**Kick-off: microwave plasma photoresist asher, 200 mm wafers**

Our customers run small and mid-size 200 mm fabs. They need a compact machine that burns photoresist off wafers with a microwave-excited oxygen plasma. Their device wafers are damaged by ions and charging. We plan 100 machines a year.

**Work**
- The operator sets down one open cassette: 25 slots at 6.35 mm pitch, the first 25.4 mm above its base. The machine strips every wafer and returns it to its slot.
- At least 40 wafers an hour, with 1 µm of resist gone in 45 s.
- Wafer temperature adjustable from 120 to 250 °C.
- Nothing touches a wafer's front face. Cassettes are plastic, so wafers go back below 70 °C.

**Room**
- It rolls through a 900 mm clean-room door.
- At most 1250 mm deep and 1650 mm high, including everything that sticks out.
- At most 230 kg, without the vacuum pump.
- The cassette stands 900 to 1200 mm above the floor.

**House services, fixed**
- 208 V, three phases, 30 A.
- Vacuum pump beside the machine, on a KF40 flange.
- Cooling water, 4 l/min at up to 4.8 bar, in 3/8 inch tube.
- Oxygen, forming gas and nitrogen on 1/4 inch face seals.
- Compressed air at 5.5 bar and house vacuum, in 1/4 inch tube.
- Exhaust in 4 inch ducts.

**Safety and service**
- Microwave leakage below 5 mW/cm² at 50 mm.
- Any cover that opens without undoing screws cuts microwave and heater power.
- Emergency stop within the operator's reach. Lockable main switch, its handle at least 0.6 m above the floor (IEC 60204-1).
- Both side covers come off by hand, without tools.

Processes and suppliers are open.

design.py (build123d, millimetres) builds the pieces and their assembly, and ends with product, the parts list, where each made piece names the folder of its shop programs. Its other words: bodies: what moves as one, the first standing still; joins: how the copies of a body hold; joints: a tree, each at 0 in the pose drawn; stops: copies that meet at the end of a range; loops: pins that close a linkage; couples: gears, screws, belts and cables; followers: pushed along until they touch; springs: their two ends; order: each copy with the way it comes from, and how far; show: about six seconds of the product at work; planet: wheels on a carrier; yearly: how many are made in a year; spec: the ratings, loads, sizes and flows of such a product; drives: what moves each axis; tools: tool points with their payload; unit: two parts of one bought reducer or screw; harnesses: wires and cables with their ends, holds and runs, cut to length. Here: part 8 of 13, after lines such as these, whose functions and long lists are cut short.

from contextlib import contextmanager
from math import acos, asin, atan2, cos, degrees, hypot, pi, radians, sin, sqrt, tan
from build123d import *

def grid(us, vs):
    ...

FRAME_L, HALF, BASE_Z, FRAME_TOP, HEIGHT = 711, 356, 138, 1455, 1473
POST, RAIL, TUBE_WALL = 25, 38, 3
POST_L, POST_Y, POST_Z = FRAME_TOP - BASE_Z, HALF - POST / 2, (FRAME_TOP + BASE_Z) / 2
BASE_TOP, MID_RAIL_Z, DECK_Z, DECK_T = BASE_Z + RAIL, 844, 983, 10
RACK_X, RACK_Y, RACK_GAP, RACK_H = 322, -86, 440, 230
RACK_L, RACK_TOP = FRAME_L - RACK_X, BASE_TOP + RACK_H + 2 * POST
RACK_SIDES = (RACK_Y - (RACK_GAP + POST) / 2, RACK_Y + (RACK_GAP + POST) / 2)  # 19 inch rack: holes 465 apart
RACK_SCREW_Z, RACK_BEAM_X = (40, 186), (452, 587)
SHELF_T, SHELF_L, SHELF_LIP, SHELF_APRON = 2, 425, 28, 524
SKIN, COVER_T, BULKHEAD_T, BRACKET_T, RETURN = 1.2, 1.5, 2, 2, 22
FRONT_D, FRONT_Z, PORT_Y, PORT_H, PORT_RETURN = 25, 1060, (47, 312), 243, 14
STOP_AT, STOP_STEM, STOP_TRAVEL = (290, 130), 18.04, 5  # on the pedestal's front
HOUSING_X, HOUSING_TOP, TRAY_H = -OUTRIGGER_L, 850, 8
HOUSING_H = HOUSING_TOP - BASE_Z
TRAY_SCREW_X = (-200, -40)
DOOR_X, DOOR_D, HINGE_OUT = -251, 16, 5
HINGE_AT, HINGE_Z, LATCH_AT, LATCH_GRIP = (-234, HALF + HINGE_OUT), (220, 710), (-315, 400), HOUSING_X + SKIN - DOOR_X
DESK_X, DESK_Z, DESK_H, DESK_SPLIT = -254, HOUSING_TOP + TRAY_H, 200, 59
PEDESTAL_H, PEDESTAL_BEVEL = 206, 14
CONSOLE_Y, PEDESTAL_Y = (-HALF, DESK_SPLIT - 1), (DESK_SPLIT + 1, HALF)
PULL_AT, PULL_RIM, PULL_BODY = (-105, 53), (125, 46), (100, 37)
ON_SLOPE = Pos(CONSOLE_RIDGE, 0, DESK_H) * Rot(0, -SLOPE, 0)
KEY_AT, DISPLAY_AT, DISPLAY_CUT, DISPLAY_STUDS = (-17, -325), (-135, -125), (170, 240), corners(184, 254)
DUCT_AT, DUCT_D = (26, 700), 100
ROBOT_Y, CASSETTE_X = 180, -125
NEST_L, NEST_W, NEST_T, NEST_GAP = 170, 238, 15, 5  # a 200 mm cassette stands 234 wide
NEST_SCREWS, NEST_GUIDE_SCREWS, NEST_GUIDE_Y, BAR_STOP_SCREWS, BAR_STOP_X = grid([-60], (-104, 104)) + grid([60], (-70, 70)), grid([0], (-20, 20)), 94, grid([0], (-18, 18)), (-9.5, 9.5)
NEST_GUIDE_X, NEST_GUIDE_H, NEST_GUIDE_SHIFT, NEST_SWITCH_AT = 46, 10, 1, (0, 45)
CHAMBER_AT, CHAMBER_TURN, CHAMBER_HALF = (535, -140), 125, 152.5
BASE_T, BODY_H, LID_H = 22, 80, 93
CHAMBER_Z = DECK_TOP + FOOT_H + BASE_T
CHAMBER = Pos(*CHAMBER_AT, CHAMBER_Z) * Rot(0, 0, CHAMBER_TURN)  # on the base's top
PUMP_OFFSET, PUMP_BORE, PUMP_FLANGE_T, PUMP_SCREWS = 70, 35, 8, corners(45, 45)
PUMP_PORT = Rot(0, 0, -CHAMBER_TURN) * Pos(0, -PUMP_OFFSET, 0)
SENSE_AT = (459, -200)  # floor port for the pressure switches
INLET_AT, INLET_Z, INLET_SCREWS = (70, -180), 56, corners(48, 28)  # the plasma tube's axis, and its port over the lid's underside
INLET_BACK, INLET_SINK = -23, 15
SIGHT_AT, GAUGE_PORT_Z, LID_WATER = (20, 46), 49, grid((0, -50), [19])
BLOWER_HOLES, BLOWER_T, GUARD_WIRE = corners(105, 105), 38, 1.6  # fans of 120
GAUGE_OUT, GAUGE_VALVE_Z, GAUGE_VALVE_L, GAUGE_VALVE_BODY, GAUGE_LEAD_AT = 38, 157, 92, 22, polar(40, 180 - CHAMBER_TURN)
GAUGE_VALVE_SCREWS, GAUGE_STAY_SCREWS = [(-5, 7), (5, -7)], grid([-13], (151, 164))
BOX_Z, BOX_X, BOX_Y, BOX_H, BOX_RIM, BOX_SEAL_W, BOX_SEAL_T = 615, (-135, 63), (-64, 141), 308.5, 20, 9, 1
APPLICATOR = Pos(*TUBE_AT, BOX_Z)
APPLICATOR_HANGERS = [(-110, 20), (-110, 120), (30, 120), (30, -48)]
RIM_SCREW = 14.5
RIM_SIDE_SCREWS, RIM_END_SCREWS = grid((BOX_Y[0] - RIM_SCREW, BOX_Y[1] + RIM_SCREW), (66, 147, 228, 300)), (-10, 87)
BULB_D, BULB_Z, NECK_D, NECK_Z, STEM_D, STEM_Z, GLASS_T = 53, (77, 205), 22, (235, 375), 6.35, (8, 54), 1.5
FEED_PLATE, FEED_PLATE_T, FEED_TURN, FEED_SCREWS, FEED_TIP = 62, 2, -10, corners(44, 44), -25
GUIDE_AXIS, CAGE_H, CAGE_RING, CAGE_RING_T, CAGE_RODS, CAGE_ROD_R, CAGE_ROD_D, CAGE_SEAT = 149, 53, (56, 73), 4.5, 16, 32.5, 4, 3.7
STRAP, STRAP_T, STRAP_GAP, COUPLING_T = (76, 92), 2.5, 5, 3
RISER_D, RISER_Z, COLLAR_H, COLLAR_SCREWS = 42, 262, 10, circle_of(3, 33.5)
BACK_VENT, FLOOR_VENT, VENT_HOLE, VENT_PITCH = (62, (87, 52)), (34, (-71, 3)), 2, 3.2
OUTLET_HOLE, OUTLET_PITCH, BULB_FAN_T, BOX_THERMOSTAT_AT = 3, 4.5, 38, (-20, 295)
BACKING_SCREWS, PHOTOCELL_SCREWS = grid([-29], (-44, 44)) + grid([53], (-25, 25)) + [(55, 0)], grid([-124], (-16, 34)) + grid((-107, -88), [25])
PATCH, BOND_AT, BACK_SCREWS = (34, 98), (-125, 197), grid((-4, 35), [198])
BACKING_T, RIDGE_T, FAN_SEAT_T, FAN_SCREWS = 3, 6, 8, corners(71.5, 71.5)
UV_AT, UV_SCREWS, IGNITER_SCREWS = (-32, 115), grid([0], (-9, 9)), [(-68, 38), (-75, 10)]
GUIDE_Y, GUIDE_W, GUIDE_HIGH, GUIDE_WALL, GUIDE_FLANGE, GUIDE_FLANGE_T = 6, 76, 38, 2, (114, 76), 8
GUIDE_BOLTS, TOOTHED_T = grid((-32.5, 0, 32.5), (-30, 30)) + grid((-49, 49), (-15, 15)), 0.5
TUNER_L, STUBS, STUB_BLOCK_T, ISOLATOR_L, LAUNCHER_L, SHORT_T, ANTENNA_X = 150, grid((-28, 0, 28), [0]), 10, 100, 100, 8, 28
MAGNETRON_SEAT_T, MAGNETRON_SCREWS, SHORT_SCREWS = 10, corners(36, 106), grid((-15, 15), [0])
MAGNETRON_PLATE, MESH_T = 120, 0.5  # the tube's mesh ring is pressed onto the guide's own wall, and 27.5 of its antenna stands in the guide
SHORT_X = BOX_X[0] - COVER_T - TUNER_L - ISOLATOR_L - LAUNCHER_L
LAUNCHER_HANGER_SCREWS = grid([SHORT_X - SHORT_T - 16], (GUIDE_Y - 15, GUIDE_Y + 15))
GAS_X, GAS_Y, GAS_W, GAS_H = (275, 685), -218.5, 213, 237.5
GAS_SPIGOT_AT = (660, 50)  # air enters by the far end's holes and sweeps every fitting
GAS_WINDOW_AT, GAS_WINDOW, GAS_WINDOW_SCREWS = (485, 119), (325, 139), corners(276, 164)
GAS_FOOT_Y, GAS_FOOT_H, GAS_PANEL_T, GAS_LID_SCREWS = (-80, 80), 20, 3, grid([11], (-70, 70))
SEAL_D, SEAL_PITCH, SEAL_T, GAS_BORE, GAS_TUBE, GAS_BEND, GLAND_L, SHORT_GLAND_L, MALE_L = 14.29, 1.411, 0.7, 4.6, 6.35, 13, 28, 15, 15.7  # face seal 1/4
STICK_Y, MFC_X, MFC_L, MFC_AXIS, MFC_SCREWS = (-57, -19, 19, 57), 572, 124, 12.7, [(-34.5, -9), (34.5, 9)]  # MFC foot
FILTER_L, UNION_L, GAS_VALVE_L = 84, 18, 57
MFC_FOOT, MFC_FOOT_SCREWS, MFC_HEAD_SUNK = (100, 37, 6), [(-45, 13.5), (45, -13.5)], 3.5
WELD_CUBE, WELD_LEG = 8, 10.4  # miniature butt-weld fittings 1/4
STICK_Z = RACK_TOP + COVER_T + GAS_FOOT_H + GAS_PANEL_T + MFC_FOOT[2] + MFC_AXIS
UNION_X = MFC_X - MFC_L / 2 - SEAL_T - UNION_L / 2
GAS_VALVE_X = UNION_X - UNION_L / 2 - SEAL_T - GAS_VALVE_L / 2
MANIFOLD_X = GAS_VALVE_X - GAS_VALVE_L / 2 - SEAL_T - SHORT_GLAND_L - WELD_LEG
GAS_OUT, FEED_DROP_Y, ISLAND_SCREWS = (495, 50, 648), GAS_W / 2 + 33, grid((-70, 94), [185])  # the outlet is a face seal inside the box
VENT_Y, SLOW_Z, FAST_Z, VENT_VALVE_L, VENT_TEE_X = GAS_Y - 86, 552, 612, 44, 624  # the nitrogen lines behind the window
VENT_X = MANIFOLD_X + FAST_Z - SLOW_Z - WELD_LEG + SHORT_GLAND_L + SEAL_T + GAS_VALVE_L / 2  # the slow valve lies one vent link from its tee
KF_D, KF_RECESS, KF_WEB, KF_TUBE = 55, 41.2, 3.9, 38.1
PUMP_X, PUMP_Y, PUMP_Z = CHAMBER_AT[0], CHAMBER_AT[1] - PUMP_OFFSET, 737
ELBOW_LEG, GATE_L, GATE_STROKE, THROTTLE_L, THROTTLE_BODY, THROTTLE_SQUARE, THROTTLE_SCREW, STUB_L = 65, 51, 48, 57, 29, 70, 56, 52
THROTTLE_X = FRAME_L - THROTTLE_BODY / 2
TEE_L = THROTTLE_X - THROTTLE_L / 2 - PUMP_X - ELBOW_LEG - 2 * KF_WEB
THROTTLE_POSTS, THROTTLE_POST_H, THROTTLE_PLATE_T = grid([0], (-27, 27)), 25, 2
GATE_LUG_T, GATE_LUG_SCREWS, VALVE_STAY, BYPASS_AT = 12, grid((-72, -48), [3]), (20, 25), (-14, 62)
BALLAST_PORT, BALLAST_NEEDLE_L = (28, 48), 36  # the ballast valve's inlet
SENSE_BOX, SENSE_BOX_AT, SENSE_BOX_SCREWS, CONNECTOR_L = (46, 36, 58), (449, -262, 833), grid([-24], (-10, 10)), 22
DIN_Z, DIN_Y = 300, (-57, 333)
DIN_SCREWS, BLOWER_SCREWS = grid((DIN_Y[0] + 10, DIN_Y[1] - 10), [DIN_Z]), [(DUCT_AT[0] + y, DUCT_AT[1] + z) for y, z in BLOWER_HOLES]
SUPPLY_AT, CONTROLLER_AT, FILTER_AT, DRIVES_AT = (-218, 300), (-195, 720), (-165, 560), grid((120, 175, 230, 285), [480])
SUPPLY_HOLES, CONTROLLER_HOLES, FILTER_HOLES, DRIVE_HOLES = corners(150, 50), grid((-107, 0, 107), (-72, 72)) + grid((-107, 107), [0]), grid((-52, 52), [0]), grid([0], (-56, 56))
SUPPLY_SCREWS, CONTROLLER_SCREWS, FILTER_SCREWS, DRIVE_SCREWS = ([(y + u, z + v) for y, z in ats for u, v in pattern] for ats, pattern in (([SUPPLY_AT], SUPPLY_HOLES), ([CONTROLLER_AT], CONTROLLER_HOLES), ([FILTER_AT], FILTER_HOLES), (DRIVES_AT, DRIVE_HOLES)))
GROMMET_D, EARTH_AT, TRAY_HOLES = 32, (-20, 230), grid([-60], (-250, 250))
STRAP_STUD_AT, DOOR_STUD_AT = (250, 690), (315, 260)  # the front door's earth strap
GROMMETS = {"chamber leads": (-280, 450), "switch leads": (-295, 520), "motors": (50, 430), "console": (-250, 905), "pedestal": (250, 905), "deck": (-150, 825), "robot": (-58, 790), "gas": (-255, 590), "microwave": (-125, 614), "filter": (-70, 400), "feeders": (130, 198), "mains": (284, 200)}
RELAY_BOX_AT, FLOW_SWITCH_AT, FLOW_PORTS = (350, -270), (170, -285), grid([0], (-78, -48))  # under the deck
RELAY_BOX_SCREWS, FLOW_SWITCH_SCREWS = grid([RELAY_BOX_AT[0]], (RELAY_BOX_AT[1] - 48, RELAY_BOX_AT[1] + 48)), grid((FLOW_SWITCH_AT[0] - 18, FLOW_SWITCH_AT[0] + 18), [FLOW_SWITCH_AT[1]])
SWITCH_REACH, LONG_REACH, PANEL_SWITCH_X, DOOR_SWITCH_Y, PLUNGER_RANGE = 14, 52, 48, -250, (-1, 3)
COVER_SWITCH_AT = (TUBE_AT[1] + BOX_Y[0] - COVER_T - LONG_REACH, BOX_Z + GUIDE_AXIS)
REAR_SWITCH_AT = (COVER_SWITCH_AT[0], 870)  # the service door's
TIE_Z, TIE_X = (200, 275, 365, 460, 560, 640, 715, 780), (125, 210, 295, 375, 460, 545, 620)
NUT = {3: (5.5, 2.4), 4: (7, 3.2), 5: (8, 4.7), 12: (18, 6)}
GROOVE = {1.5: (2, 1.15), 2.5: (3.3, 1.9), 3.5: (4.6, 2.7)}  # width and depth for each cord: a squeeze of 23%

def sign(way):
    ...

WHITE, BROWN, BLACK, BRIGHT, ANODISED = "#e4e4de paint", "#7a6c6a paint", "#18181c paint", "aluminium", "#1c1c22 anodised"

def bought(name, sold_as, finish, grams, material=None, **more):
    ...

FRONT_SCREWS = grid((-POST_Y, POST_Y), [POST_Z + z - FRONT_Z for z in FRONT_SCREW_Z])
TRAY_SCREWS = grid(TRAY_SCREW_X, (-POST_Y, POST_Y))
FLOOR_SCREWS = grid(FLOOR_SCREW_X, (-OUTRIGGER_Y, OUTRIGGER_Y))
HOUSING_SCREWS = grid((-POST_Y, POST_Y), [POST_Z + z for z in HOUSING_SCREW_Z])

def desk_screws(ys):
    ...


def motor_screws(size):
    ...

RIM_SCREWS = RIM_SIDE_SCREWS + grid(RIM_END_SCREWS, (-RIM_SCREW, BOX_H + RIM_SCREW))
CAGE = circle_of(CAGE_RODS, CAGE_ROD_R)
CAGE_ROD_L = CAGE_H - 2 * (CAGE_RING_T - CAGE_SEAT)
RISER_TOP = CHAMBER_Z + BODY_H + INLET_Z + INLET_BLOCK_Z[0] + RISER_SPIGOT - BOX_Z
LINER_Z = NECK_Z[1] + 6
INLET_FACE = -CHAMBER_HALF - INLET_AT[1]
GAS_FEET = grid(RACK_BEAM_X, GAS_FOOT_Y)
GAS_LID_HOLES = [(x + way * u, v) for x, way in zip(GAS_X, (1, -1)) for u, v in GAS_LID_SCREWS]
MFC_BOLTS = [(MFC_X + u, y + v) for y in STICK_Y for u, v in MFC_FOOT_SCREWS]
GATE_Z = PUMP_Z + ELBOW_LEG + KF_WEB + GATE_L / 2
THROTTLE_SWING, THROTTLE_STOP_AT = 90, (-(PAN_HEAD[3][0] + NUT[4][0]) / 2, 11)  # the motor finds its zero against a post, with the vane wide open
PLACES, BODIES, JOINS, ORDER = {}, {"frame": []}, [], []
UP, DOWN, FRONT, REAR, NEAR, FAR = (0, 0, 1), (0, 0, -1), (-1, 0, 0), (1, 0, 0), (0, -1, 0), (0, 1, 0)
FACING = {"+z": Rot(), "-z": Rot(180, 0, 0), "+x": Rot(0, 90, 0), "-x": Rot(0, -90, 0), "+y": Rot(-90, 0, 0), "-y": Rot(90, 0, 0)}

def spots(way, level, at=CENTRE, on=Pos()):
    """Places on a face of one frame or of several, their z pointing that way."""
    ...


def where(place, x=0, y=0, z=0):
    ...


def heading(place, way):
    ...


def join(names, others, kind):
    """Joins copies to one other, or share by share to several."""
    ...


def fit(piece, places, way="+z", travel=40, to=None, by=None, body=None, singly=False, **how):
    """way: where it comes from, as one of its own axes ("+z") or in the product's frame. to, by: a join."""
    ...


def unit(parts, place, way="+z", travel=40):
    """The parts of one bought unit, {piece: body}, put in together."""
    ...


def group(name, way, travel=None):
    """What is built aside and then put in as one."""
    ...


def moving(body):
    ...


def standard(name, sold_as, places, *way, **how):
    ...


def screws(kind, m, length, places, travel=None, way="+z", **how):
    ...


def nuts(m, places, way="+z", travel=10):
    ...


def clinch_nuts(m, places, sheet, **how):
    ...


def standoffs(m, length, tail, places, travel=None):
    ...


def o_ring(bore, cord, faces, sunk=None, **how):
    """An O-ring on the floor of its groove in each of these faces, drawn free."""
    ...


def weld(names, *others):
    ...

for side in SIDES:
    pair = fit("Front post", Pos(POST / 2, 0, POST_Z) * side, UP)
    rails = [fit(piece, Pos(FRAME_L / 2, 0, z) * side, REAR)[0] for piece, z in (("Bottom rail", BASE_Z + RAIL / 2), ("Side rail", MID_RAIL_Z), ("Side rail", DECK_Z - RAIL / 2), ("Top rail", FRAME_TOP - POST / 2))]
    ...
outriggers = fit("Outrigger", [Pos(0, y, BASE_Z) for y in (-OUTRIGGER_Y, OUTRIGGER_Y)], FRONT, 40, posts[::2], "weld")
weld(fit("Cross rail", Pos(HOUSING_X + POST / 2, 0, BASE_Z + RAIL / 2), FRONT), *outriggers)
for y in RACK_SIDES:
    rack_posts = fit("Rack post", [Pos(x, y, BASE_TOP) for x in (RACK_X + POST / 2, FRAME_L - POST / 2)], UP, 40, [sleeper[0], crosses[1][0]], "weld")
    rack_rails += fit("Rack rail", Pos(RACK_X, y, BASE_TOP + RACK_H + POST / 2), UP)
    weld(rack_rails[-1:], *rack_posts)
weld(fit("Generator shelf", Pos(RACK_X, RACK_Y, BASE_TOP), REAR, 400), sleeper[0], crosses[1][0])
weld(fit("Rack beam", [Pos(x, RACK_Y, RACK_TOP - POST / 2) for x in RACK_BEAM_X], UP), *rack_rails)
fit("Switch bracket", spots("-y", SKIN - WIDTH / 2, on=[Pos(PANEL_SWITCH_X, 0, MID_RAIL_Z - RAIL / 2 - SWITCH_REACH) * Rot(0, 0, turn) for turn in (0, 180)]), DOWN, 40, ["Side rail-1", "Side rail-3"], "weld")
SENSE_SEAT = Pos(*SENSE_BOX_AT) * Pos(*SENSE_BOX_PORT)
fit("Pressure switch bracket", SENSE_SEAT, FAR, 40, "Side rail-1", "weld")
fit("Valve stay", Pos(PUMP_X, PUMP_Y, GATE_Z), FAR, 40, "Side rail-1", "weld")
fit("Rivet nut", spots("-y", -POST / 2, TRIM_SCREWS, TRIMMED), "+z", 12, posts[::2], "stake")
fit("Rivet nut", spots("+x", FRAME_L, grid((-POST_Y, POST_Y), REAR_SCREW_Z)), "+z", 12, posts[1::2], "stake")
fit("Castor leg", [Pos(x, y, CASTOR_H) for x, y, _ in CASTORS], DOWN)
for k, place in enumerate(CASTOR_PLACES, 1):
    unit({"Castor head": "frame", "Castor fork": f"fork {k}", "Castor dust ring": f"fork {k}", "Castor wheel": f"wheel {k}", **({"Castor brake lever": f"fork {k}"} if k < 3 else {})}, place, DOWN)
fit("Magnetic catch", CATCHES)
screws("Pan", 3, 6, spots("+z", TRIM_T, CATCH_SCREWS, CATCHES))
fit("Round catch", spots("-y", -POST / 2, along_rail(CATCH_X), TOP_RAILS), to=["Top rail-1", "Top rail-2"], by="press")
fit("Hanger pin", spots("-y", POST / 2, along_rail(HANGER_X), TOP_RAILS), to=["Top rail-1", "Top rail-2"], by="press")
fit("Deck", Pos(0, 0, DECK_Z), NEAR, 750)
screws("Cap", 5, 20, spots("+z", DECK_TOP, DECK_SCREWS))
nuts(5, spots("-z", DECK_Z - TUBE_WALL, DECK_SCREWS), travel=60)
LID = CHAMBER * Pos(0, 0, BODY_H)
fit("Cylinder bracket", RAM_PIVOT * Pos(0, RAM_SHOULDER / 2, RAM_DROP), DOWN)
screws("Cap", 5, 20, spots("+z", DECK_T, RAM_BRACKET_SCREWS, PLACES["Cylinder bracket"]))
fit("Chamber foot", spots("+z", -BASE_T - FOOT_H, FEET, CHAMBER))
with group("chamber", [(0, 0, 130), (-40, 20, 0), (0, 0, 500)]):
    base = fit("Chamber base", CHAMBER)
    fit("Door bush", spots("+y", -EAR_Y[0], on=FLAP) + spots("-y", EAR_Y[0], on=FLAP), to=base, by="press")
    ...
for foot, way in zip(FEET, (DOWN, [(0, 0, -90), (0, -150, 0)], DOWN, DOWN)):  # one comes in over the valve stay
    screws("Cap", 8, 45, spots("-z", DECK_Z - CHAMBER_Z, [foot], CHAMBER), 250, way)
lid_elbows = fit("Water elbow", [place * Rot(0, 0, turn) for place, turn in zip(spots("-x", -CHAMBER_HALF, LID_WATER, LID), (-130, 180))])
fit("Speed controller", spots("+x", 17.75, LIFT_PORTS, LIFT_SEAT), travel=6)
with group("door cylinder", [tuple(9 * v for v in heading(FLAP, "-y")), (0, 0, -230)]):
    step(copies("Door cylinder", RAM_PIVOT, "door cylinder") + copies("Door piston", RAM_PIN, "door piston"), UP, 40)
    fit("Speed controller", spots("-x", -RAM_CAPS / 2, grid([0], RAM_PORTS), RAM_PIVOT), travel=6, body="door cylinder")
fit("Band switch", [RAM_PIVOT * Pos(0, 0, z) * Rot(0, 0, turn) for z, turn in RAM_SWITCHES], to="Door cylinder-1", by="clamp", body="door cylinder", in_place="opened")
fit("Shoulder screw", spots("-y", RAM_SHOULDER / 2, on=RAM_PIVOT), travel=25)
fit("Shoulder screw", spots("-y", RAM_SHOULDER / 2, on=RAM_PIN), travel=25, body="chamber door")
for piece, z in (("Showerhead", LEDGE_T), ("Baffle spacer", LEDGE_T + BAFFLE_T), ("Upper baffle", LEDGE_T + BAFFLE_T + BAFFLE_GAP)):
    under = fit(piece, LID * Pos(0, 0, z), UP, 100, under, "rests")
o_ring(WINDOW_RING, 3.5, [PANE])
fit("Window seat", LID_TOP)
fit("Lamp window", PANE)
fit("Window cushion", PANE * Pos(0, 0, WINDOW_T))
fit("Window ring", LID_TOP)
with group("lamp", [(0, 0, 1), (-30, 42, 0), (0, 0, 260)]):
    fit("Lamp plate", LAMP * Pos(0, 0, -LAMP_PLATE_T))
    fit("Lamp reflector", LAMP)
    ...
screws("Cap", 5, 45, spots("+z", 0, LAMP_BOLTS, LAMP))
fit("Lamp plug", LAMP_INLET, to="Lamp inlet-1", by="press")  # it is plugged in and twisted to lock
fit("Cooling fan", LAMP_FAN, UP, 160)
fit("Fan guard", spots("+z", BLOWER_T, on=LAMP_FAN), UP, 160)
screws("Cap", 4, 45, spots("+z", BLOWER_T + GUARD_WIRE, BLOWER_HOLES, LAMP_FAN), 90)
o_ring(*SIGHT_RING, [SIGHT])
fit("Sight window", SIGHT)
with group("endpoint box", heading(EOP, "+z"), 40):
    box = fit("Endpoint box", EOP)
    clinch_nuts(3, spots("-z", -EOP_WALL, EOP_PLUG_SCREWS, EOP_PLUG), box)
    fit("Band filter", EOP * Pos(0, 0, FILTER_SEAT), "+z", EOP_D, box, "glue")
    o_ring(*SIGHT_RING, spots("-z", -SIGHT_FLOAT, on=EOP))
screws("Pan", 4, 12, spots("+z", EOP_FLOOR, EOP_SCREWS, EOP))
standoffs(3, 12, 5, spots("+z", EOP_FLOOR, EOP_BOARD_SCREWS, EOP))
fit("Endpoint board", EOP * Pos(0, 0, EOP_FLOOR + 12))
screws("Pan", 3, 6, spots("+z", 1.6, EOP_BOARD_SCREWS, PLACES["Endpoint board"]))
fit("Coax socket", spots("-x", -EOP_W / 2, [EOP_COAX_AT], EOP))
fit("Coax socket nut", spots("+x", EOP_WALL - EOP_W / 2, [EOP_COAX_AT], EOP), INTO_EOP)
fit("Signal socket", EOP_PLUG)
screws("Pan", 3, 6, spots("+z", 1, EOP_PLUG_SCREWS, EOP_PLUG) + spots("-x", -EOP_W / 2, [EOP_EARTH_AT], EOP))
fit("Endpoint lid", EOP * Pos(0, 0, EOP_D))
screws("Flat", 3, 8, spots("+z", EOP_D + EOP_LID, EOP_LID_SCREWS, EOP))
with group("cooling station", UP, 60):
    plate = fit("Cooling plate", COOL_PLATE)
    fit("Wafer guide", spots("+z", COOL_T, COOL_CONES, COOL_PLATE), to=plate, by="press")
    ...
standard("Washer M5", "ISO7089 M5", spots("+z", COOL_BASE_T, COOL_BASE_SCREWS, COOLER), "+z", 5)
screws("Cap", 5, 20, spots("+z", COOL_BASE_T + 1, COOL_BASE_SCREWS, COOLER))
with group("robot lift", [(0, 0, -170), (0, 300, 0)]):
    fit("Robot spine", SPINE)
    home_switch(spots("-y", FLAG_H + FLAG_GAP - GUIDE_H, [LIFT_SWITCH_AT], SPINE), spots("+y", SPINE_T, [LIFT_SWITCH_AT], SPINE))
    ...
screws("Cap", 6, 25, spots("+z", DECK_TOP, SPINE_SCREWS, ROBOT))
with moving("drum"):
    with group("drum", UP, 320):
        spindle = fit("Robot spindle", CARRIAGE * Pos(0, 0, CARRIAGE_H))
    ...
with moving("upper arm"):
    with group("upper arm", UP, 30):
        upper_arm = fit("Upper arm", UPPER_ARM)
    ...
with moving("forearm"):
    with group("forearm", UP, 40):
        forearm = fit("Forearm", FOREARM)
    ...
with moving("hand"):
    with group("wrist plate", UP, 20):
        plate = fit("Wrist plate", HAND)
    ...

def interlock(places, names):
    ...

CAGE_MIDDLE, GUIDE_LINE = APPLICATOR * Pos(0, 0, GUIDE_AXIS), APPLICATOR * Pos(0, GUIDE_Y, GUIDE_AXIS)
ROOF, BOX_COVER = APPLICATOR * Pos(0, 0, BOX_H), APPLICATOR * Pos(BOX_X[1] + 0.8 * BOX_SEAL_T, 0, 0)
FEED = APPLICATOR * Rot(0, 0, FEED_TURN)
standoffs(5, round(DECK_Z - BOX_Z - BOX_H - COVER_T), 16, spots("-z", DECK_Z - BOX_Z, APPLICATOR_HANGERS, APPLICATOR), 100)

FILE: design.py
with group("applicator", [(0, 0, -70), (260, 0, 0)]):
    wall = fit("Applicator wall", APPLICATOR)
    walls = wall + fit("Applicator side", APPLICATOR, FAR, 30, wall, "weld")
    clinch_nuts(3, spots("-x", BOX_X[1] - COVER_T, RIM_SIDE_SCREWS, APPLICATOR), walls)
    clinch_nuts(3, spots("-x", BOX_X[0] - COVER_T, BACK_SCREWS, APPLICATOR), wall)
    for piece, place, way in (("Applicator floor", APPLICATOR, DOWN), ("Applicator roof", ROOF, UP)):
        plate = fit(piece, place, way, 30)
        weld(plate, *walls)
        clinch_nuts(3, spots("-x", BOX_X[1] - COVER_T, grid(RIM_END_SCREWS, [way[2] * RIM_SCREW]), place), plate)
    fit("Long switch bracket", spots("+x", FRAME_L, [REAR_SWITCH_AT]) + spots("+x", BOX_COVER.position.X, [COVER_SWITCH_AT]), NEAR, 40, wall, "weld")
    BULB_FAN = spots("-x", BOX_X[0] - COVER_T, [BACK_VENT[1]], APPLICATOR)
    fit("Fan seat", BULB_FAN, to=wall, by="weld")
    fit("Applicator patch", ROOF * Pos(BOX_X[0], BOX_Y[0], 0), REAR, 220, wall, "weld")
    screws("Pan", 3, 6, spots("+x", BOX_X[0], BACK_SCREWS, APPLICATOR))
    screws("Pan", 4, 12, spots("-y", BOX_Y[1], [BOND_AT], APPLICATOR))
    nuts(4, spots("+y", BOX_Y[1] + COVER_T, [BOND_AT], APPLICATOR))
    fit("Applicator thermostat", spots("-y", BOX_Y[0] - COVER_T, [BOX_THERMOSTAT_AT], APPLICATOR))
    nuts(4, spots("+y", BOX_Y[0], [BOX_THERMOSTAT_AT], APPLICATOR))
    UNDER_FLOOR = APPLICATOR * Pos(0, 0, -COVER_T)
    fit("Feed backing", UNDER_FLOOR, DOWN)
    with group("photocell", DOWN, 40):
        clinch_nuts(3, spots("-z", -BRACKET_T, PHOTOCELL_SCREWS, UNDER_FLOOR), fit("Photocell bracket", UNDER_FLOOR))
        fit("Plasma photocell", spots("+z", -17, [FLOOR_VENT[1]], UNDER_FLOOR))
        fit("Sensor nut", spots("+z", -28, [FLOOR_VENT[1]], UNDER_FLOOR) + spots("-z", -30, [FLOOR_VENT[1]], UNDER_FLOOR), travel=20)
    screws("Pan", 3, 6, spots("+z", 0, BACKING_SCREWS + PHOTOCELL_SCREWS, APPLICATOR))
    with group("cage", REAR, 220):
        lower = fit("Cage ring", CAGE_MIDDLE * Pos(0, 0, -CAGE_H / 2))
        rods = fit("Cage rod", spots("+z", -CAGE_ROD_L / 2, CAGE, CAGE_MIDDLE), to=lower, by="braze")
        straps = []
        for k, z in enumerate((-STRAP_GAP / 2 - STRAP_T, STRAP_GAP / 2)):
            straps += fit("Cage strap", CAGE_MIDDLE * Pos(0, 0, z) * Rot(0, 0, 360 * k / CAGE_RODS))
            join(rods[k::2], straps[k], "braze")
        join(rods, fit("Cage ring", spots("-z", CAGE_H / 2, on=CAGE_MIDDLE), UP), "braze")
        ridges = fit("Feed ridge", [CAGE_MIDDLE * FACING["-z"], CAGE_MIDDLE], "-x", 40, straps, "braze")
        join(ridges, fit("Coupling plate", GUIDE_LINE * Pos(BOX_X[0], 0, 0), FRONT), "braze")
    with group("feed", [(0, 0, 30), (110, 0, 0)]):
        plate = fit("Feed plate", FEED)
        fit("Feed coupling", FEED, DOWN, 30, plate, "weld")
        o_ring(6, 1.5, [FEED], -17.575)
        feed_nut = fit("Feed nut", FEED)
    screws("Pan", 3, 8, spots("+z", FEED_PLATE_T, FEED_SCREWS, FEED))
    with group("plasma tube", UP, 330):
        plasma_tube = fit("Plasma tube", APPLICATOR)
        fit("Gas diffuser", APPLICATOR * Pos(0, 0, BULB_Z[0] + GLASS_T), UP, 310, plasma_tube, "weld")
    with group("riser collar", UP, 80):
        fit("Riser collar", ROOF * Pos(0, 0, COVER_T))
        fit("Riser gasket", ROOF * Pos(0, 0, COVER_T + (COLLAR_H - GROOVE[2.5][0] + 2.5) / 2), in_place="opened")  # it is folded, and springs out into its groove
    screws("Pan", 3, 6, spots("-z", 0, COLLAR_SCREWS, ROOF))
    IGNITER = spots("-y", BOX_Y[0] - COVER_T, [UV_AT], APPLICATOR)
    sleeve = fit("Igniter sleeve", IGNITER, travel=60)
    screws("Pan", 3, 6, spots("-z", -COVER_T, UV_SCREWS, IGNITER))
    fit("Igniter lamp", IGNITER, "+z", 70, sleeve, "glue")
    fit("Igniter supply", APPLICATOR * Pos(0, BOX_Y[0] - COVER_T, 0), NEAR)
    screws("Pan", 3, 6, spots("+y", BOX_Y[0], IGNITER_SCREWS, APPLICATOR))
    fit("Bulb fan", spots("+z", FAN_SEAT_T, on=BULB_FAN))
    screws("Cap", 4, 45, spots("+z", FAN_SEAT_T + BULB_FAN_T + GUARD_WIRE, FAN_SCREWS, BULB_FAN))
screws("Pan", 5, 10, spots("-z", 0, APPLICATOR_HANGERS, ROOF), way=[(0, 0, -20), (220, 0, 0)])
INLET = LID * Pos(*INLET_AT, INLET_Z)
with group("riser", UP, 600):
    riser = fit("Riser", APPLICATOR)
    o_ring(22, 2.5, [APPLICATOR], 18 - NECK_Z[1], to=riser, by="press", in_place="opened")  # it is folded, and springs out into its groove
    fit("Riser liner", APPLICATOR * Pos(0, 0, LINER_Z), UP, 170, riser, "rests")
    o_ring(25, 1.5, spots("+z", RISER_TOP, on=APPLICATOR))
    fit("Inlet block", INLET)
    o_ring(34, 2.5, spots("+y", INLET_FACE, on=INLET))
screws("Cap", 4, 45, spots("-y", INLET_BACK + INLET_SINK, INLET_SCREWS, INLET))
TUNER = GUIDE_LINE * Pos(BOX_X[0] - COVER_T - TUNER_L / 2, 0, 0)
LAUNCHER = GUIDE_LINE * Pos(SHORT_X, 0, 0)
MAGNETRON = LAUNCHER * Pos(ANTENNA_X, 0, -GUIDE_HIGH / 2 - MESH_T)
with group("tuner", FRONT, 520):
    guide = fit("Tuner guide", TUNER)
    fit("Stub block", TUNER * Pos(0, 0, GUIDE_HIGH / 2), UP, 20, guide, "braze")
    fit("Guide flange", [TUNER * Rot(0, 0, turn) * Pos(-TUNER_L / 2, 0, 0) for turn in (0, 180)], "-x", 20, guide, "braze")
screws("Cap", 4, 20, spots("-x", TUNER_L / 2 - GUIDE_FLANGE_T, GUIDE_BOLTS, TUNER), singly=True)
for y, z in GUIDE_BOLTS:
    past_cage = [(10, 0, 0), (0, 0, z), (0, 100 - y, 0), (220, 0, 0)]
    fit("Toothed washer", spots("+x", BOX_X[0] + COUPLING_T, [(y, z)], GUIDE_LINE), past_cage)
    nuts(4, spots("+z", TOOTHED_T, on=PLACES["Toothed washer"][-1]), past_cage)
fit("Isolator", LAUNCHER * Pos(LAUNCHER_L, 0, 0), FRONT, 370)
load_tail = fit("Hose tail", spots("-y", -125, [(ISOLATOR_L / 2 - 18, 0)], PLACES["Isolator"]), to="Isolator-1", by="crimp")


def isolator_bolts(way, level, guide):
    for y, z in GUIDE_BOLTS:
        screws("Cap", 4, 16, spots(way, level, [(y, z)], guide), way=[(18 * sign(way), 0, 0), (0, 0, (45 if z > 0 else -45) - z), (0, -450, 0)])


isolator_bolts("+x", GUIDE_FLANGE_T - TUNER_L / 2, TUNER)
STUB_PLACES = spots("+z", GUIDE_HIGH / 2 + STUB_BLOCK_T, STUBS, TUNER)
fit("Tuning stub", STUB_PLACES)
standard("Nut M12x1", "ISO4035 M12x1", STUB_PLACES)
with group("launcher", FRONT, 270):
    guide = fit("Launcher guide", LAUNCHER)
    fit("Guide flange", LAUNCHER * Pos(LAUNCHER_L - GUIDE_FLANGE_T, 0, 0), REAR, 20, guide, "braze")
    fit("Launcher short", LAUNCHER, FRONT, 20, guide, "braze")
    fit("Magnetron seat", [MAGNETRON * Rot(0, 0, turn) for turn in (0, 180)], "+y", 20, guide, "braze")
isolator_bolts("-x", LAUNCHER_L - GUIDE_FLANGE_T, LAUNCHER)
fit("Launcher hanger", LAUNCHER * Pos(-SHORT_T, 0, 0), FRONT)
screws("Pan", 4, 8, spots("-x", -SHORT_T - 2, SHORT_SCREWS, LAUNCHER))
screws("Pan", 5, 10, spots("-z", DECK_Z - BOX_Z - 2, LAUNCHER_HANGER_SCREWS, APPLICATOR))
fit("Magnetron", MAGNETRON, DOWN)
screws("Pan", 5, 10, spots("-z", -2, MAGNETRON_SCREWS, MAGNETRON))
fit("Applicator gasket", APPLICATOR * Pos(BOX_X[1], 0, 0), REAR, 20, wall, "glue")
interlock(PLACES["Long switch bracket"], ["rear interlock", "cover interlock"])
fit("Applicator cover", BOX_COVER, REAR)
screws("Pan", 3, 8, spots("+x", COVER_T, RIM_SCREWS, PLACES["Applicator cover"]))


# ---- Line to the pressure switches
def gaskets(beads, piece="Seal gasket", way="+z"):
    """Lays a gasket on each bead, and gives the places of the beads that close on them."""
    fit(piece, beads, way, 15)
    return spots("+z", SEAL_T, on=beads)


BETWEEN_RAILS = [(0, 0, -90), (0, -200, 0)]
fit("Port connector", spots("-z", CHAMBER_Z - BASE_T, [SENSE_AT]), BETWEEN_RAILS)

beads = gaskets(spots("+z", CONNECTOR_L, on=PLACES["Port connector"]), way=BETWEEN_RAILS)
with group("sense tube", [(0, 0, -14), (35, 0, 0), (0, 0, -200), (0, -250, 0)]):
    sense_tube = fit("Sense tube", Pos())
    fit("Seal gland", beads + spots("+z", CONNECTOR_L + SEAL_T, on=SENSE_SEAT), "-z", 20, sense_tube, "weld")

# ---- Pump line, from the chamber outward
PUMP_SEAT = CHAMBER * PUMP_PORT * Pos(0, 0, -BASE_T)
PUMP_LINE, GATE, THROTTLE = Pos(0, PUMP_Y, PUMP_Z), Pos(PUMP_X, PUMP_Y, GATE_Z), Pos(THROTTLE_X, PUMP_Y, PUMP_Z)
with group("pump bellows", DOWN, 80):
    plate = fit("Pump flange", PUMP_SEAT)
    pump_line = fit("Pump bellows", GATE * Pos(0, 0, GATE_L / 2 + KF_WEB), DOWN, 20, plate, "weld")
    o_ring(40, 2.5, [PUMP_SEAT])
screws("Cap", 5, 16, spots("-z", -PUMP_FLANGE_T, PUMP_SCREWS, PUMP_SEAT), 250)


def kf_joint(place, next_piece):
    """Centring ring, the line's next piece, and the clamp round both flanges."""
    unit({"Centring ring": None, "Centring seal": None}, place, travel=8)
    pump_line.append(next_piece()[0])
    jaws = fit("Clamp jaw", [place, place * Rot(180, 0, 0)], "+y", 36)
    fit("Clamp bolt", place, "+x", 15)
    join(pump_line[-2:], jaws[0], "clamp")


def level_joint(x, lugs=-90):
    return PUMP_LINE * Pos(x + KF_WEB / 2, 0, 0) * FACING["+x"] * Rot(0, 0, lugs)


def ballast_tee():
    place = PUMP_LINE * Pos(PUMP_X + ELBOW_LEG + KF_WEB + TEE_L / 2, 0, 0) * Rot(45, 0, 0)
    with group("ballast tee", REAR, 120):
        tee = fit("Ballast tee", place)
        fit("Ballast needle", spots("+y", BALLAST_PORT[0], [(0, BALLAST_PORT[1])], place)[0] * Rot(0, 0, -90), travel=12)
    return tee


THROTTLE_STOP = []


def throttle_valve():
    top = THROTTLE_SQUARE / 2
    with group("throttle", REAR, 80):
        body = fit("Throttle body", THROTTLE)
        with moving("throttle"):
            with group("throttle shaft", UP, 70):
                fit("Throttle shaft", THROTTLE)
                o_ring(5.5, 1.5, [THROTTLE], -27, in_place="opened")  # squeezed 17%, in PFPE grease
            fit("Throttle vane", THROTTLE, REAR)
            screws("Pan", 3, 6, spots("+x", 1, grid([0], (-7, 7)), THROTTLE))  # their tips are peened, which is not drawn
        THROTTLE_STOP.extend(standoffs(4, 20, 7, THROTTLE * Pos(*THROTTLE_STOP_AT, top) * Rot(0, 0, 90)))
        standoffs(4, THROTTLE_POST_H, 7, spots("+z", top, THROTTLE_POSTS, THROTTLE))
        with group("throttle motor", UP, 30):
            fit("Throttle plate", THROTTLE * Pos(0, 0, top + THROTTLE_POST_H))
            unit({"Throttle motor": "frame", "Throttle motor rotor": "throttle"}, spots("-z", top + THROTTLE_POST_H + THROTTLE_PLATE_T, on=THROTTLE)[0], UP)
            screws("Cap", 2.5, 6, spots("-z", top + THROTTLE_POST_H, motor_screws(11), THROTTLE))
        screws("Pan", 4, 8, spots("+z", top + THROTTLE_POST_H + THROTTLE_PLATE_T, THROTTLE_POSTS, THROTTLE))
        THROTTLE_STOP.extend(screws("Pan", 3, 8, spots("+x", 10, [(0, top + 14)], THROTTLE), body="throttle"))  # its tip bears on the motor's flat, its head meets the post
    return body


kf_joint(spots("-z", (GATE_L + KF_WEB) / 2, on=GATE)[0], lambda: unit({"Gate valve": "frame", "Valve gate": "gate"}, GATE, DOWN))
screws("Cap", 6, 25, spots("+x", GATE_LUG_T / 2, GATE_LUG_SCREWS, GATE))
kf_joint(spots("-z", -(GATE_L + KF_WEB) / 2, on=GATE)[0] * Rot(0, 0, 90), lambda: fit("Pump elbow", PUMP_LINE * Pos(PUMP_X, 0, 0), [(0, 0, -4), (0, -200, 0)]))
kf_joint(level_joint(PUMP_X + ELBOW_LEG), ballast_tee)
kf_joint(level_joint(THROTTLE_X - THROTTLE_L / 2 - KF_WEB), throttle_valve)
STUB_JOINT = level_joint(THROTTLE_X + THROTTLE_L / 2, 90)
gaskets(spots("-z", CONNECTOR_L + SEAL_T, on=SENSE_SEAT))
fit("Pressure switch", SENSE_SEAT, DOWN)
screws("Pan", 4, 8, spots("+z", BRACKET_T, SENSE_BOX_SCREWS, SENSE_SEAT))

# ---- Gas
GAS, GAS_OUTLET = Pos(0, GAS_Y, RACK_TOP), Pos(0, GAS_Y, 0) * Pos(*GAS_OUT)
STICKS = [Pos(0, GAS_Y + y, STICK_Z) for y in STICK_Y]


def butt(piece, place, way, *others):
    """The next piece of a gas line, with its orbital welds."""
    names = fit(piece, place, way, 15)
    weld(names, *others)
    return names[0]


def manifold():
    """Gathers the three process gases and the slow and the fast nitrogen vent in one tube."""
    line = []
    for stick, fitting in zip(STICKS[-2::-1], ("Weld elbow", "Weld tee", "Weld tee")):
        node = stick * Pos(MANIFOLD_X, 0, 0) * FACING["+y"]
        if line:
            line = [butt("Manifold link", node * Pos(0, 0, WELD_LEG), NEAR, *line)]
        line = [butt(fitting, node, NEAR, *line)]
        butt("Short gland", spots("-x", WELD_LEG + SHORT_GLAND_L, on=node), REAR, *line)
    slow, fast, fork = Pos(MANIFOLD_X, VENT_Y, SLOW_Z), Pos(MANIFOLD_X, VENT_Y, FAST_Z), Pos(VENT_TEE_X, VENT_Y, FAST_Z) * FACING["-x"]
    slow_valve, fast_valve = spots("+y", VENT_Y, grid([VENT_X], (SLOW_Z, FAST_Z)))
    lower = butt("Weld tee", slow, UP, butt("Manifold tube", Pos(), NEAR, *line))
    butt("Short gland", spots("-x", -GAS_VALVE_L / 2 - SEAL_T, on=slow_valve), REAR, butt("Vent link", spots("+x", WELD_LEG, on=slow), REAR, lower))
    upper = butt("Weld tee", fast, UP, butt("Vent link", spots("+z", WELD_LEG, on=slow), UP, lower))
    butt("Seal gland", spots("-y", 0, on=GAS_OUTLET), FAR, butt("Outlet tube", Pos(), UP, upper))
    valve = butt("Vent valve", fast_valve, REAR, butt("Fast vent tube", spots("+x", WELD_LEG, on=fast), REAR, upper))
    tee = butt("Weld tee", fork, REAR, butt("Fast vent feed", spots("+x", VENT_VALVE_L / 2, on=fast_valve), REAR, valve))
    butt("Seal gland", spots("-x", MFC_X - MFC_L / 2 - SEAL_T, on=STICKS[-1]), REAR, butt("Purge tube", Pos(), UP, tee))
    gaskets(spots("+x", GAS_VALVE_X - GAS_VALVE_L / 2 - SEAL_T, on=STICKS[:-1]) + spots("+x", -GAS_VALVE_L / 2 - SEAL_T, on=slow_valve))
    fit("Gas valve", [stick * Pos(GAS_VALVE_X, 0, 0) for stick in STICKS[:-1]] + [slow_valve], REAR, 20)
    beads = gaskets(spots("+x", GAS_VALVE_L / 2, on=slow_valve), "Orifice gasket")
    with group("slow vent feed", REAR, 20):
        feed = butt("Slow vent feed", Pos(), UP, tee)
        butt("Seal gland", beads, FRONT, feed)


beads = gaskets(spots("-z", FEED_TIP, on=APPLICATOR))
with group("feed tube", DOWN, 30):
    feed_tube = fit("Feed tube", APPLICATOR)
    fit("Seal gland", beads, UP, 20, feed_tube, "weld")
    fit("Male gland", spots("+y", SEAL_T, on=GAS_OUTLET), NEAR, 20, feed_tube, "weld")
gaskets(spots("-y", SEAL_T, on=GAS_OUTLET))
with group("gas box", NEAR, 280):
    gas_box = fit("Gas box", GAS)
    WINDOW = spots("-y", -GAS_W / 2, [GAS_WINDOW_AT], GAS)
    clinch_nuts(4, spots("-z", -COVER_T, GAS_WINDOW_SCREWS, WINDOW), gas_box)
    gas_ends = fit("Gas box end", [GAS * Pos(GAS_X[0], 0, 0), GAS * Pos(GAS_X[1], 0, 0) * Rot(0, 0, 180)], "-x", 30, gas_box, "weld")
    clinch_nuts(3, spots("-z", GAS_H - COVER_T, GAS_LID_SCREWS, PLACES["Gas box end"]), gas_ends)
    clinch_nuts(3, spots("+x", GAS_X[0] + COVER_T, ISLAND_SCREWS, GAS), gas_ends[0])
    back = fit("Gas box back", GAS * Pos(0, GAS_W / 2, 0), FAR)
    weld(back, *gas_box, *gas_ends)
    fit("Hose spigot", spots("+y", GAS_W / 2, [GAS_SPIGOT_AT], GAS), to=back, by="weld")
    fit("Valve island", GAS * Pos(GAS_X[0], 0, ISLAND_SCREWS[0][1]), FRONT)
    screws("Cap", 3, 16, spots("-x", GAS_X[0] - 8, ISLAND_SCREWS, GAS))
    with group("gas panel", [(0, -7, 0), (0, 0, 250)]):
        clinch_nuts(4, spots("-z", COVER_T + GAS_FOOT_H, MFC_BOLTS, GAS), fit("Gas panel", GAS * Pos(0, 0, COVER_T + GAS_FOOT_H)))
        standoffs(4, GAS_FOOT_H, 7, spots("-z", COVER_T + GAS_FOOT_H, GAS_FEET, GAS))
        nuts(4, spots("+z", COVER_T + GAS_FOOT_H + GAS_PANEL_T, GAS_FEET, GAS))
        for piece, stick in zip(("Oxygen controller", "Forming gas controller", "Nitrogen controller", "Purge needle"), STICKS):
            foot = stick * Pos(MFC_X, 0, -MFC_AXIS - MFC_FOOT[2])
            with group(piece.lower(), UP, 140):
                fit("Controller foot", foot)
                fit(piece, stick * Pos(MFC_X, 0, 0))
                screws("Pan", 4, 8, spots("-z", MFC_HEAD_SUNK, MFC_SCREWS, foot))
        screws("Cap", 4, 16, spots("+z", MFC_FOOT[2], MFC_FOOT_SCREWS, PLACES["Controller foot"]))
        gaskets(spots("-x", MFC_X - MFC_L / 2, on=STICKS))
        fit("Gas union", [stick * Pos(UNION_X, 0, 0) for stick in STICKS[:-1]], FRONT)
        gaskets(spots("-x", UNION_X - UNION_L / 2, on=STICKS[:-1]))
        with group("manifold", FRONT, 30):
            manifold()
    fit("Gas box lid", GAS * Pos(0, 0, GAS_H))
    screws("Pan", 3, 6, spots("+z", GAS_H + COVER_T, GAS_LID_HOLES, GAS))
screws("Cap", 4, 35, spots("-z", -POST, GAS_FEET, GAS), 80)
gaskets(spots("+x", MFC_X + MFC_L / 2, on=STICKS))
GAS_INLET_X = MFC_X + MFC_L / 2 + SEAL_T + FILTER_L
fit("Gas filter", [stick * Pos(GAS_INLET_X - FILTER_L / 2, 0, 0) for stick in STICKS], REAR, 100)
fit("Gas box window", WINDOW)
screws("Pan", 4, 8, spots("+z", 2, GAS_WINDOW_SCREWS, WINDOW))

# ---- Pressure gauge
GAUGE = CHAMBER * Pos(-CHAMBER_HALF - GAUGE_OUT, 0, 0)
fit("Port connector", spots("-x", -CHAMBER_HALF, [(0, GAUGE_PORT_Z)], CHAMBER), travel=15)
gaskets(spots("+z", CONNECTOR_L, on=PLACES["Port connector"][-1]))
with group("gauge line", heading(GAUGE, "-x"), 20):
    elbow = fit("Gauge elbow", GAUGE * Pos(0, 0, GAUGE_PORT_Z))
    gauge_tube = fit("Gauge tube", GAUGE * Pos(0, 0, GAUGE_PORT_Z + 10), to=elbow, by="weld")
    fit("Seal gland", spots("-z", GAUGE_VALVE_Z - SEAL_T, on=GAUGE), UP, 20, gauge_tube, "weld")
gaskets(spots("+z", GAUGE_VALVE_Z - SEAL_T, on=GAUGE))
fit("Gauge valve", GAUGE * Pos(0, 0, GAUGE_VALVE_Z + GAUGE_VALVE_L / 2), travel=15)
fit("Pressure gauge", gaskets(spots("+z", GAUGE_VALVE_Z + GAUGE_VALVE_L, on=GAUGE)), travel=200)
STAY = GAUGE * Pos(0, -GAUGE_VALVE_BODY / 2, 0)
fit("Gauge stay", STAY, "-y", 15)
screws("Pan", 4, 8, spots("-x", GAUGE_OUT - BRACKET_T, GAUGE_STAY_SCREWS, STAY))
screws("Pan", 4, 8, spots("-y", -BRACKET_T, GAUGE_VALVE_SCREWS, STAY * Pos(0, 0, GAUGE_VALVE_Z + GAUGE_VALVE_L / 2)))

# ---- Generator and electrics
fit("Generator", Pos(FRAME_L, RACK_Y, BASE_TOP + SHELF_T), REAR, 430)
RACK_SCREWS = grid(RACK_SIDES, [BASE_TOP + z for z in RACK_SCREW_Z])
screws("Cap", 5, 45, spots("+x", FRAME_L + 3, RACK_SCREWS))
nuts(5, spots("-x", FRAME_L - POST, RACK_SCREWS), travel=20)
fit("Heater controller", Pos(*RELAY_BOX_AT, DECK_Z), DOWN)
fit("Flow switch", Pos(*FLOW_SWITCH_AT, DECK_Z), DOWN)
screws("Pan", 4, 8, spots("-z", DECK_Z - 2, RELAY_BOX_SCREWS + FLOW_SWITCH_SCREWS), 105, singly=True)
for places, member in ((spots("+x", POST, grid([-POST_Y], [z + 25 for z in TIE_Z[:-1] if z != 460])), "Front post-1"), (spots("-x", FRAME_L - POST, grid([-POST_Y], TIE_Z)), "Rear post-1"), (spots("+z", BASE_TOP, grid(TIE_X, [-POST_Y])), "Bottom rail-1")):
    fit("Tie mount", places, "+z", 8, member, "glue")


GUARDED = {"rear interlock": "Interlock striker-1", "cover interlock": "Applicator cover-1"}


def earth_stud(place, sheet, t, way):
    """A flush stud on a bare spot of the sheet. Gives the ring terminal under its nut, whose wire leaves that way."""
    standard("Earth stud", "STUD M4x12", place, "-z", 14, to=sheet, by="press")
    nuts(4, spots("+z", t + 1, on=place), travel=12)
    return {"on": sheet[0], "by": "ring M4", "at": where(place, z=t), "out": way, "row": heading(place, "+z")}


def coded_interlock(places):
    for place in places:
        fit("Interlock sensor", place, [tuple(far * v for v in heading(place, way)) for way, far in (("-z", 20), ("-y", 50))])
    standard("Nut M12x1", "ISO4035 M12x1", spots("+z", COVER_T - 14, on=places))


coded_interlock(PLACES["Switch bracket"])
PANEL_FACE = Pos(-BULKHEAD_T, 0, 0)
with group("electrics", FRONT, 320):
    bulkhead = fit("Bulkhead", Pos())
    clinch_nuts(4, spots("+x", 0, DIN_SCREWS + DRIVE_SCREWS + BLOWER_SCREWS) + spots("-x", -BULKHEAD_T, FILTER_SCREWS), bulkhead)
    clinch_nuts(3, spots("+x", 0, CONTROLLER_SCREWS), bulkhead)
    WALL_EARTH = earth_stud(spots("-x", 0, [STRAP_STUD_AT])[0], bulkhead, BULKHEAD_T, FAR)
    collar = fit("Duct collar", spots("+x", 0, [DUCT_AT]), to=bulkhead, by="weld")
    fit("Grommet", spots("+x", 0, GROMMETS.values()), to=bulkhead, by="snap")
    screws("Cap", 5, 16, spots("+x", 0, [EARTH_AT]))
    EARTH_NUT, _ = nuts(5, [spots("-x", -level, [EARTH_AT], PANEL_FACE)[0] for level in (0, NUT[5][1] + 1)], travel=16)
    fit("Cooling fan", spots("-x", 0, [DUCT_AT], PANEL_FACE))
    fit("Fan guard", spots("-x", -BLOWER_T, [DUCT_AT], PANEL_FACE))
    screws("Cap", 4, 45, spots("-x", -BLOWER_T - GUARD_WIRE, BLOWER_SCREWS, PANEL_FACE))
    fit("Air duct", spots("+x", 0, [DUCT_AT]), to=collar, by="clamp")
    din_rail = fit("DIN rail", PANEL_FACE * Pos(0, 0, DIN_Z), FRONT)
    screws("Pan", 4, 8, spots("-x", -1, DIN_SCREWS, PANEL_FACE))
    for piece, ys in (("Safety relay", [322.3]), ("Main breaker", [284]), ("Contactor", [234.5, 189]), ("Branch breaker", [148, 110, 72]), ("Terminal row", [10]), ("Drive protector", [-40])):
        fit(piece, [PANEL_FACE * Pos(0, y, DIN_Z) for y in ys], FRONT, 20, din_rail, "snap")
    fit("Power supply", PANEL_FACE * Pos(0, *SUPPLY_AT), FRONT)
    screws("Pan", 3, 6, spots("+x", 0, SUPPLY_SCREWS))
    fit("Stepper drive", [PANEL_FACE * Pos(0, *at) for at in DRIVES_AT], FRONT)
    screws("Pan", 4, 8, spots("-x", -3, DRIVE_SCREWS, PANEL_FACE))
    standoffs(3, 12, 5, spots("-x", 0, CONTROLLER_SCREWS, PANEL_FACE))
    fit("Controller board", PANEL_FACE * Pos(-12, *CONTROLLER_AT) * FACING["-x"] * Rot(0, 0, -90))
    screws("Pan", 3, 6, spots("+z", 1.6, CONTROLLER_HOLES, PLACES["Controller board"]))
    fit("Line filter", Pos(0, *FILTER_AT), REAR)
    screws("Pan", 4, 8, spots("+x", 1, FILTER_SCREWS))


# ---- Front housing, console and cassette pedestal
def latch_cam(latch, body, way):
    fit("Latch cam", latch * Pos(0, 0, -LATCH_GRIP), way, body=body)
    screws("Pan", 4, 8, spots("-z", -LATCH_GRIP - 2, on=latch), way=way, body=body)


for piece, side in (("Housing side right", -1), ("Housing side left", 1)):
    with group(piece.lower(), FRONT, 300):
        wall = fit(piece, Pos(0, side * HALF, BASE_Z))
        if side > 0:
            fit("Hinge pin half", [Pos(*HINGE_AT, z) for z in HINGE_Z], FAR, 20, wall, "weld")
        clinch_nuts(4, spots("-x", -BULKHEAD_T - SKIN, [p for p in HOUSING_SCREWS if p[0] * side > 0]) + spots("-z", HOUSING_TOP - SKIN, grid(TRAY_SCREW_X, [side * POST_Y])), wall)
screws("Cap", 4, 35, spots("+x", POST, HOUSING_SCREWS))
DOOR_SWITCH = Pos(DOOR_X + SKIN, DOOR_SWITCH_Y, BASE_TOP + COVER_T + SWITCH_REACH) * FACING["-x"] * Rot(0, 0, 90)
with group("housing floor", FRONT, 260):
    floor = fit("Housing floor", Pos(0, 0, BASE_TOP))
    fit("Switch bracket", DOOR_SWITCH, UP, 40, floor, "weld")
screws("Pan", 4, 8, spots("+z", BASE_TOP + COVER_T, FLOOR_SCREWS), 30, singly=True)
coded_interlock([DOOR_SWITCH])
DOOR = Pos(DOOR_X, 0, BASE_Z)
LATCH_PLACE = spots("-x", 0, [LATCH_AT], DOOR)[0]
with moving("front door"), group("front door", [(0, 0, 25), (-60, 0, 0)]):
    door = fit("Front door", DOOR)
    DOOR_EARTH = earth_stud(spots("+x", 0, [DOOR_STUD_AT], DOOR)[0], door, SKIN, UP)
    fit("Hinge socket half", [Pos(*HINGE_AT, z) for z in HINGE_Z], FAR, 20, door, "weld")
    fit("Door buffer", spots("+x", SKIN, grid([-POST_Y], (80, HOUSING_H - 60)), DOOR), to=door, by="glue")
    fit("Interlock magnet", DOOR_SWITCH, "-z", 20, door, "glue")
    unit({"Latch body": "front door", "Latch plug": "latch"}, LATCH_PLACE)
    fit("Panel nut", spots("+x", SKIN, [LATCH_AT], DOOR))
latch_cam(LATCH_PLACE, "latch", [(20, 0, 0), (0, 60, 0), (0, 0, 400)])
fit("Housing tray", Pos(0, 0, HOUSING_TOP), UP)
screws("Pan", 4, 8, spots("+z", HOUSING_TOP + SKIN, TRAY_SCREWS))
DESK = Pos(0, 0, DESK_Z)

for desk, ys in (("Console", CONSOLE_Y), ("Pedestal", PEDESTAL_Y)):
    with group(desk.lower(), FRONT, 300):
        shell = fit(desk, DESK)
        cheeks = fit(f"{desk} cheek right", DESK * Pos(0, ys[0], 0), NEAR, 60, shell, "weld") + fit(f"{desk} cheek left", DESK * Pos(0, ys[1], 0), FAR, 60, shell, "weld")
        clinch_nuts(4, spots("-x", -BULKHEAD_T - SKIN, desk_screws(ys)), cheeks)
        if desk == "Console":
            fit("Recessed pull", spots("-y", -HALF, [PULL_AT], DESK), to=cheeks[0], by="snap")
            unit({"Key switch": "frame", "Key barrel": "key switch"}, DESK * ON_SLOPE * Pos(*KEY_AT))
            fit("Panel nut", spots("-z", -SKIN, [KEY_AT], DESK * ON_SLOPE), travel=30)
            fit("Touch display", DESK * ON_SLOPE * Pos(*DISPLAY_AT))
            nuts(4, spots("-z", -SKIN, DISPLAY_STUDS, PLACES["Touch display"]))
        else:
            NEST = DESK * Pos(CASSETTE_X, ROBOT_Y, PEDESTAL_H + NEST_GAP)
            clinch_nuts(4, spots("-z", -NEST_GAP - SKIN, NEST_SCREWS, NEST), shell)
            STOP = spots("-x", DESK_X, [STOP_AT], DESK)[0]
            unit({"Stop button": "frame", "Stop button head": "stop button"}, STOP)
            fit("Stop button nut", STOP * Pos(0, 0, 2 - SKIN), "-z")
            fit("Stop button contacts", STOP, "-z")
    screws("Pan", 4, 8, spots("+x", 0, desk_screws(ys)), 45)
bought("Nest spacer", "aluminium levelling spacer 4.3 x 12 x 5", BRIGHT, 2, "aluminium")
fit("Nest spacer", spots("+z", -NEST_GAP, NEST_SCREWS, NEST))
with group("nest", UP, 40):
    fit("Cassette nest", NEST)
    fit("Presence sensor", spots("+z", NEST_T - 0.5, [NEST_SWITCH_AT], NEST), "-z")
    fit("Sensor nut", spots("-z", 0, [NEST_SWITCH_AT], NEST), travel=20)
    fit("Cassette guide", [NEST * Pos(NEST_GUIDE_X, side * NEST_GUIDE_Y, NEST_T) * Rot(0, 0, side * 90) for side in (-1, 1)])
    screws("Cap", 3, 16, spots("+z", NEST_GUIDE_H, NEST_GUIDE_SCREWS, PLACES["Cassette guide"]))
    fit("Bar stop", spots("+z", NEST_T, grid(BAR_STOP_X, [0]), NEST))
    screws("Cap", 3, 16, spots("+z", 2.5, BAR_STOP_SCREWS, PLACES["Bar stop"]))
screws("Cap", 4, 35, spots("+z", NEST_T, NEST_SCREWS, NEST))

# ---- Panels and covers
FRONT_PANEL = Pos(-FRONT_D, 0, FRONT_Z)
with group("front panel", UP, 450):
    panel = fit("Front panel", FRONT_PANEL)
    fit("Port jamb", FRONT_PANEL * Pos(0, PORT_Y[1], 0), "+x", 40, panel, "weld")
    clinch_nuts(4, spots("-x", FRONT_D - SKIN, FRONT_SCREWS, FRONT_PANEL), panel, singly=True)
screws("Cap", 4, 35, spots("+x", FRONT_D + POST, FRONT_SCREWS, FRONT_PANEL), 50, singly=True)
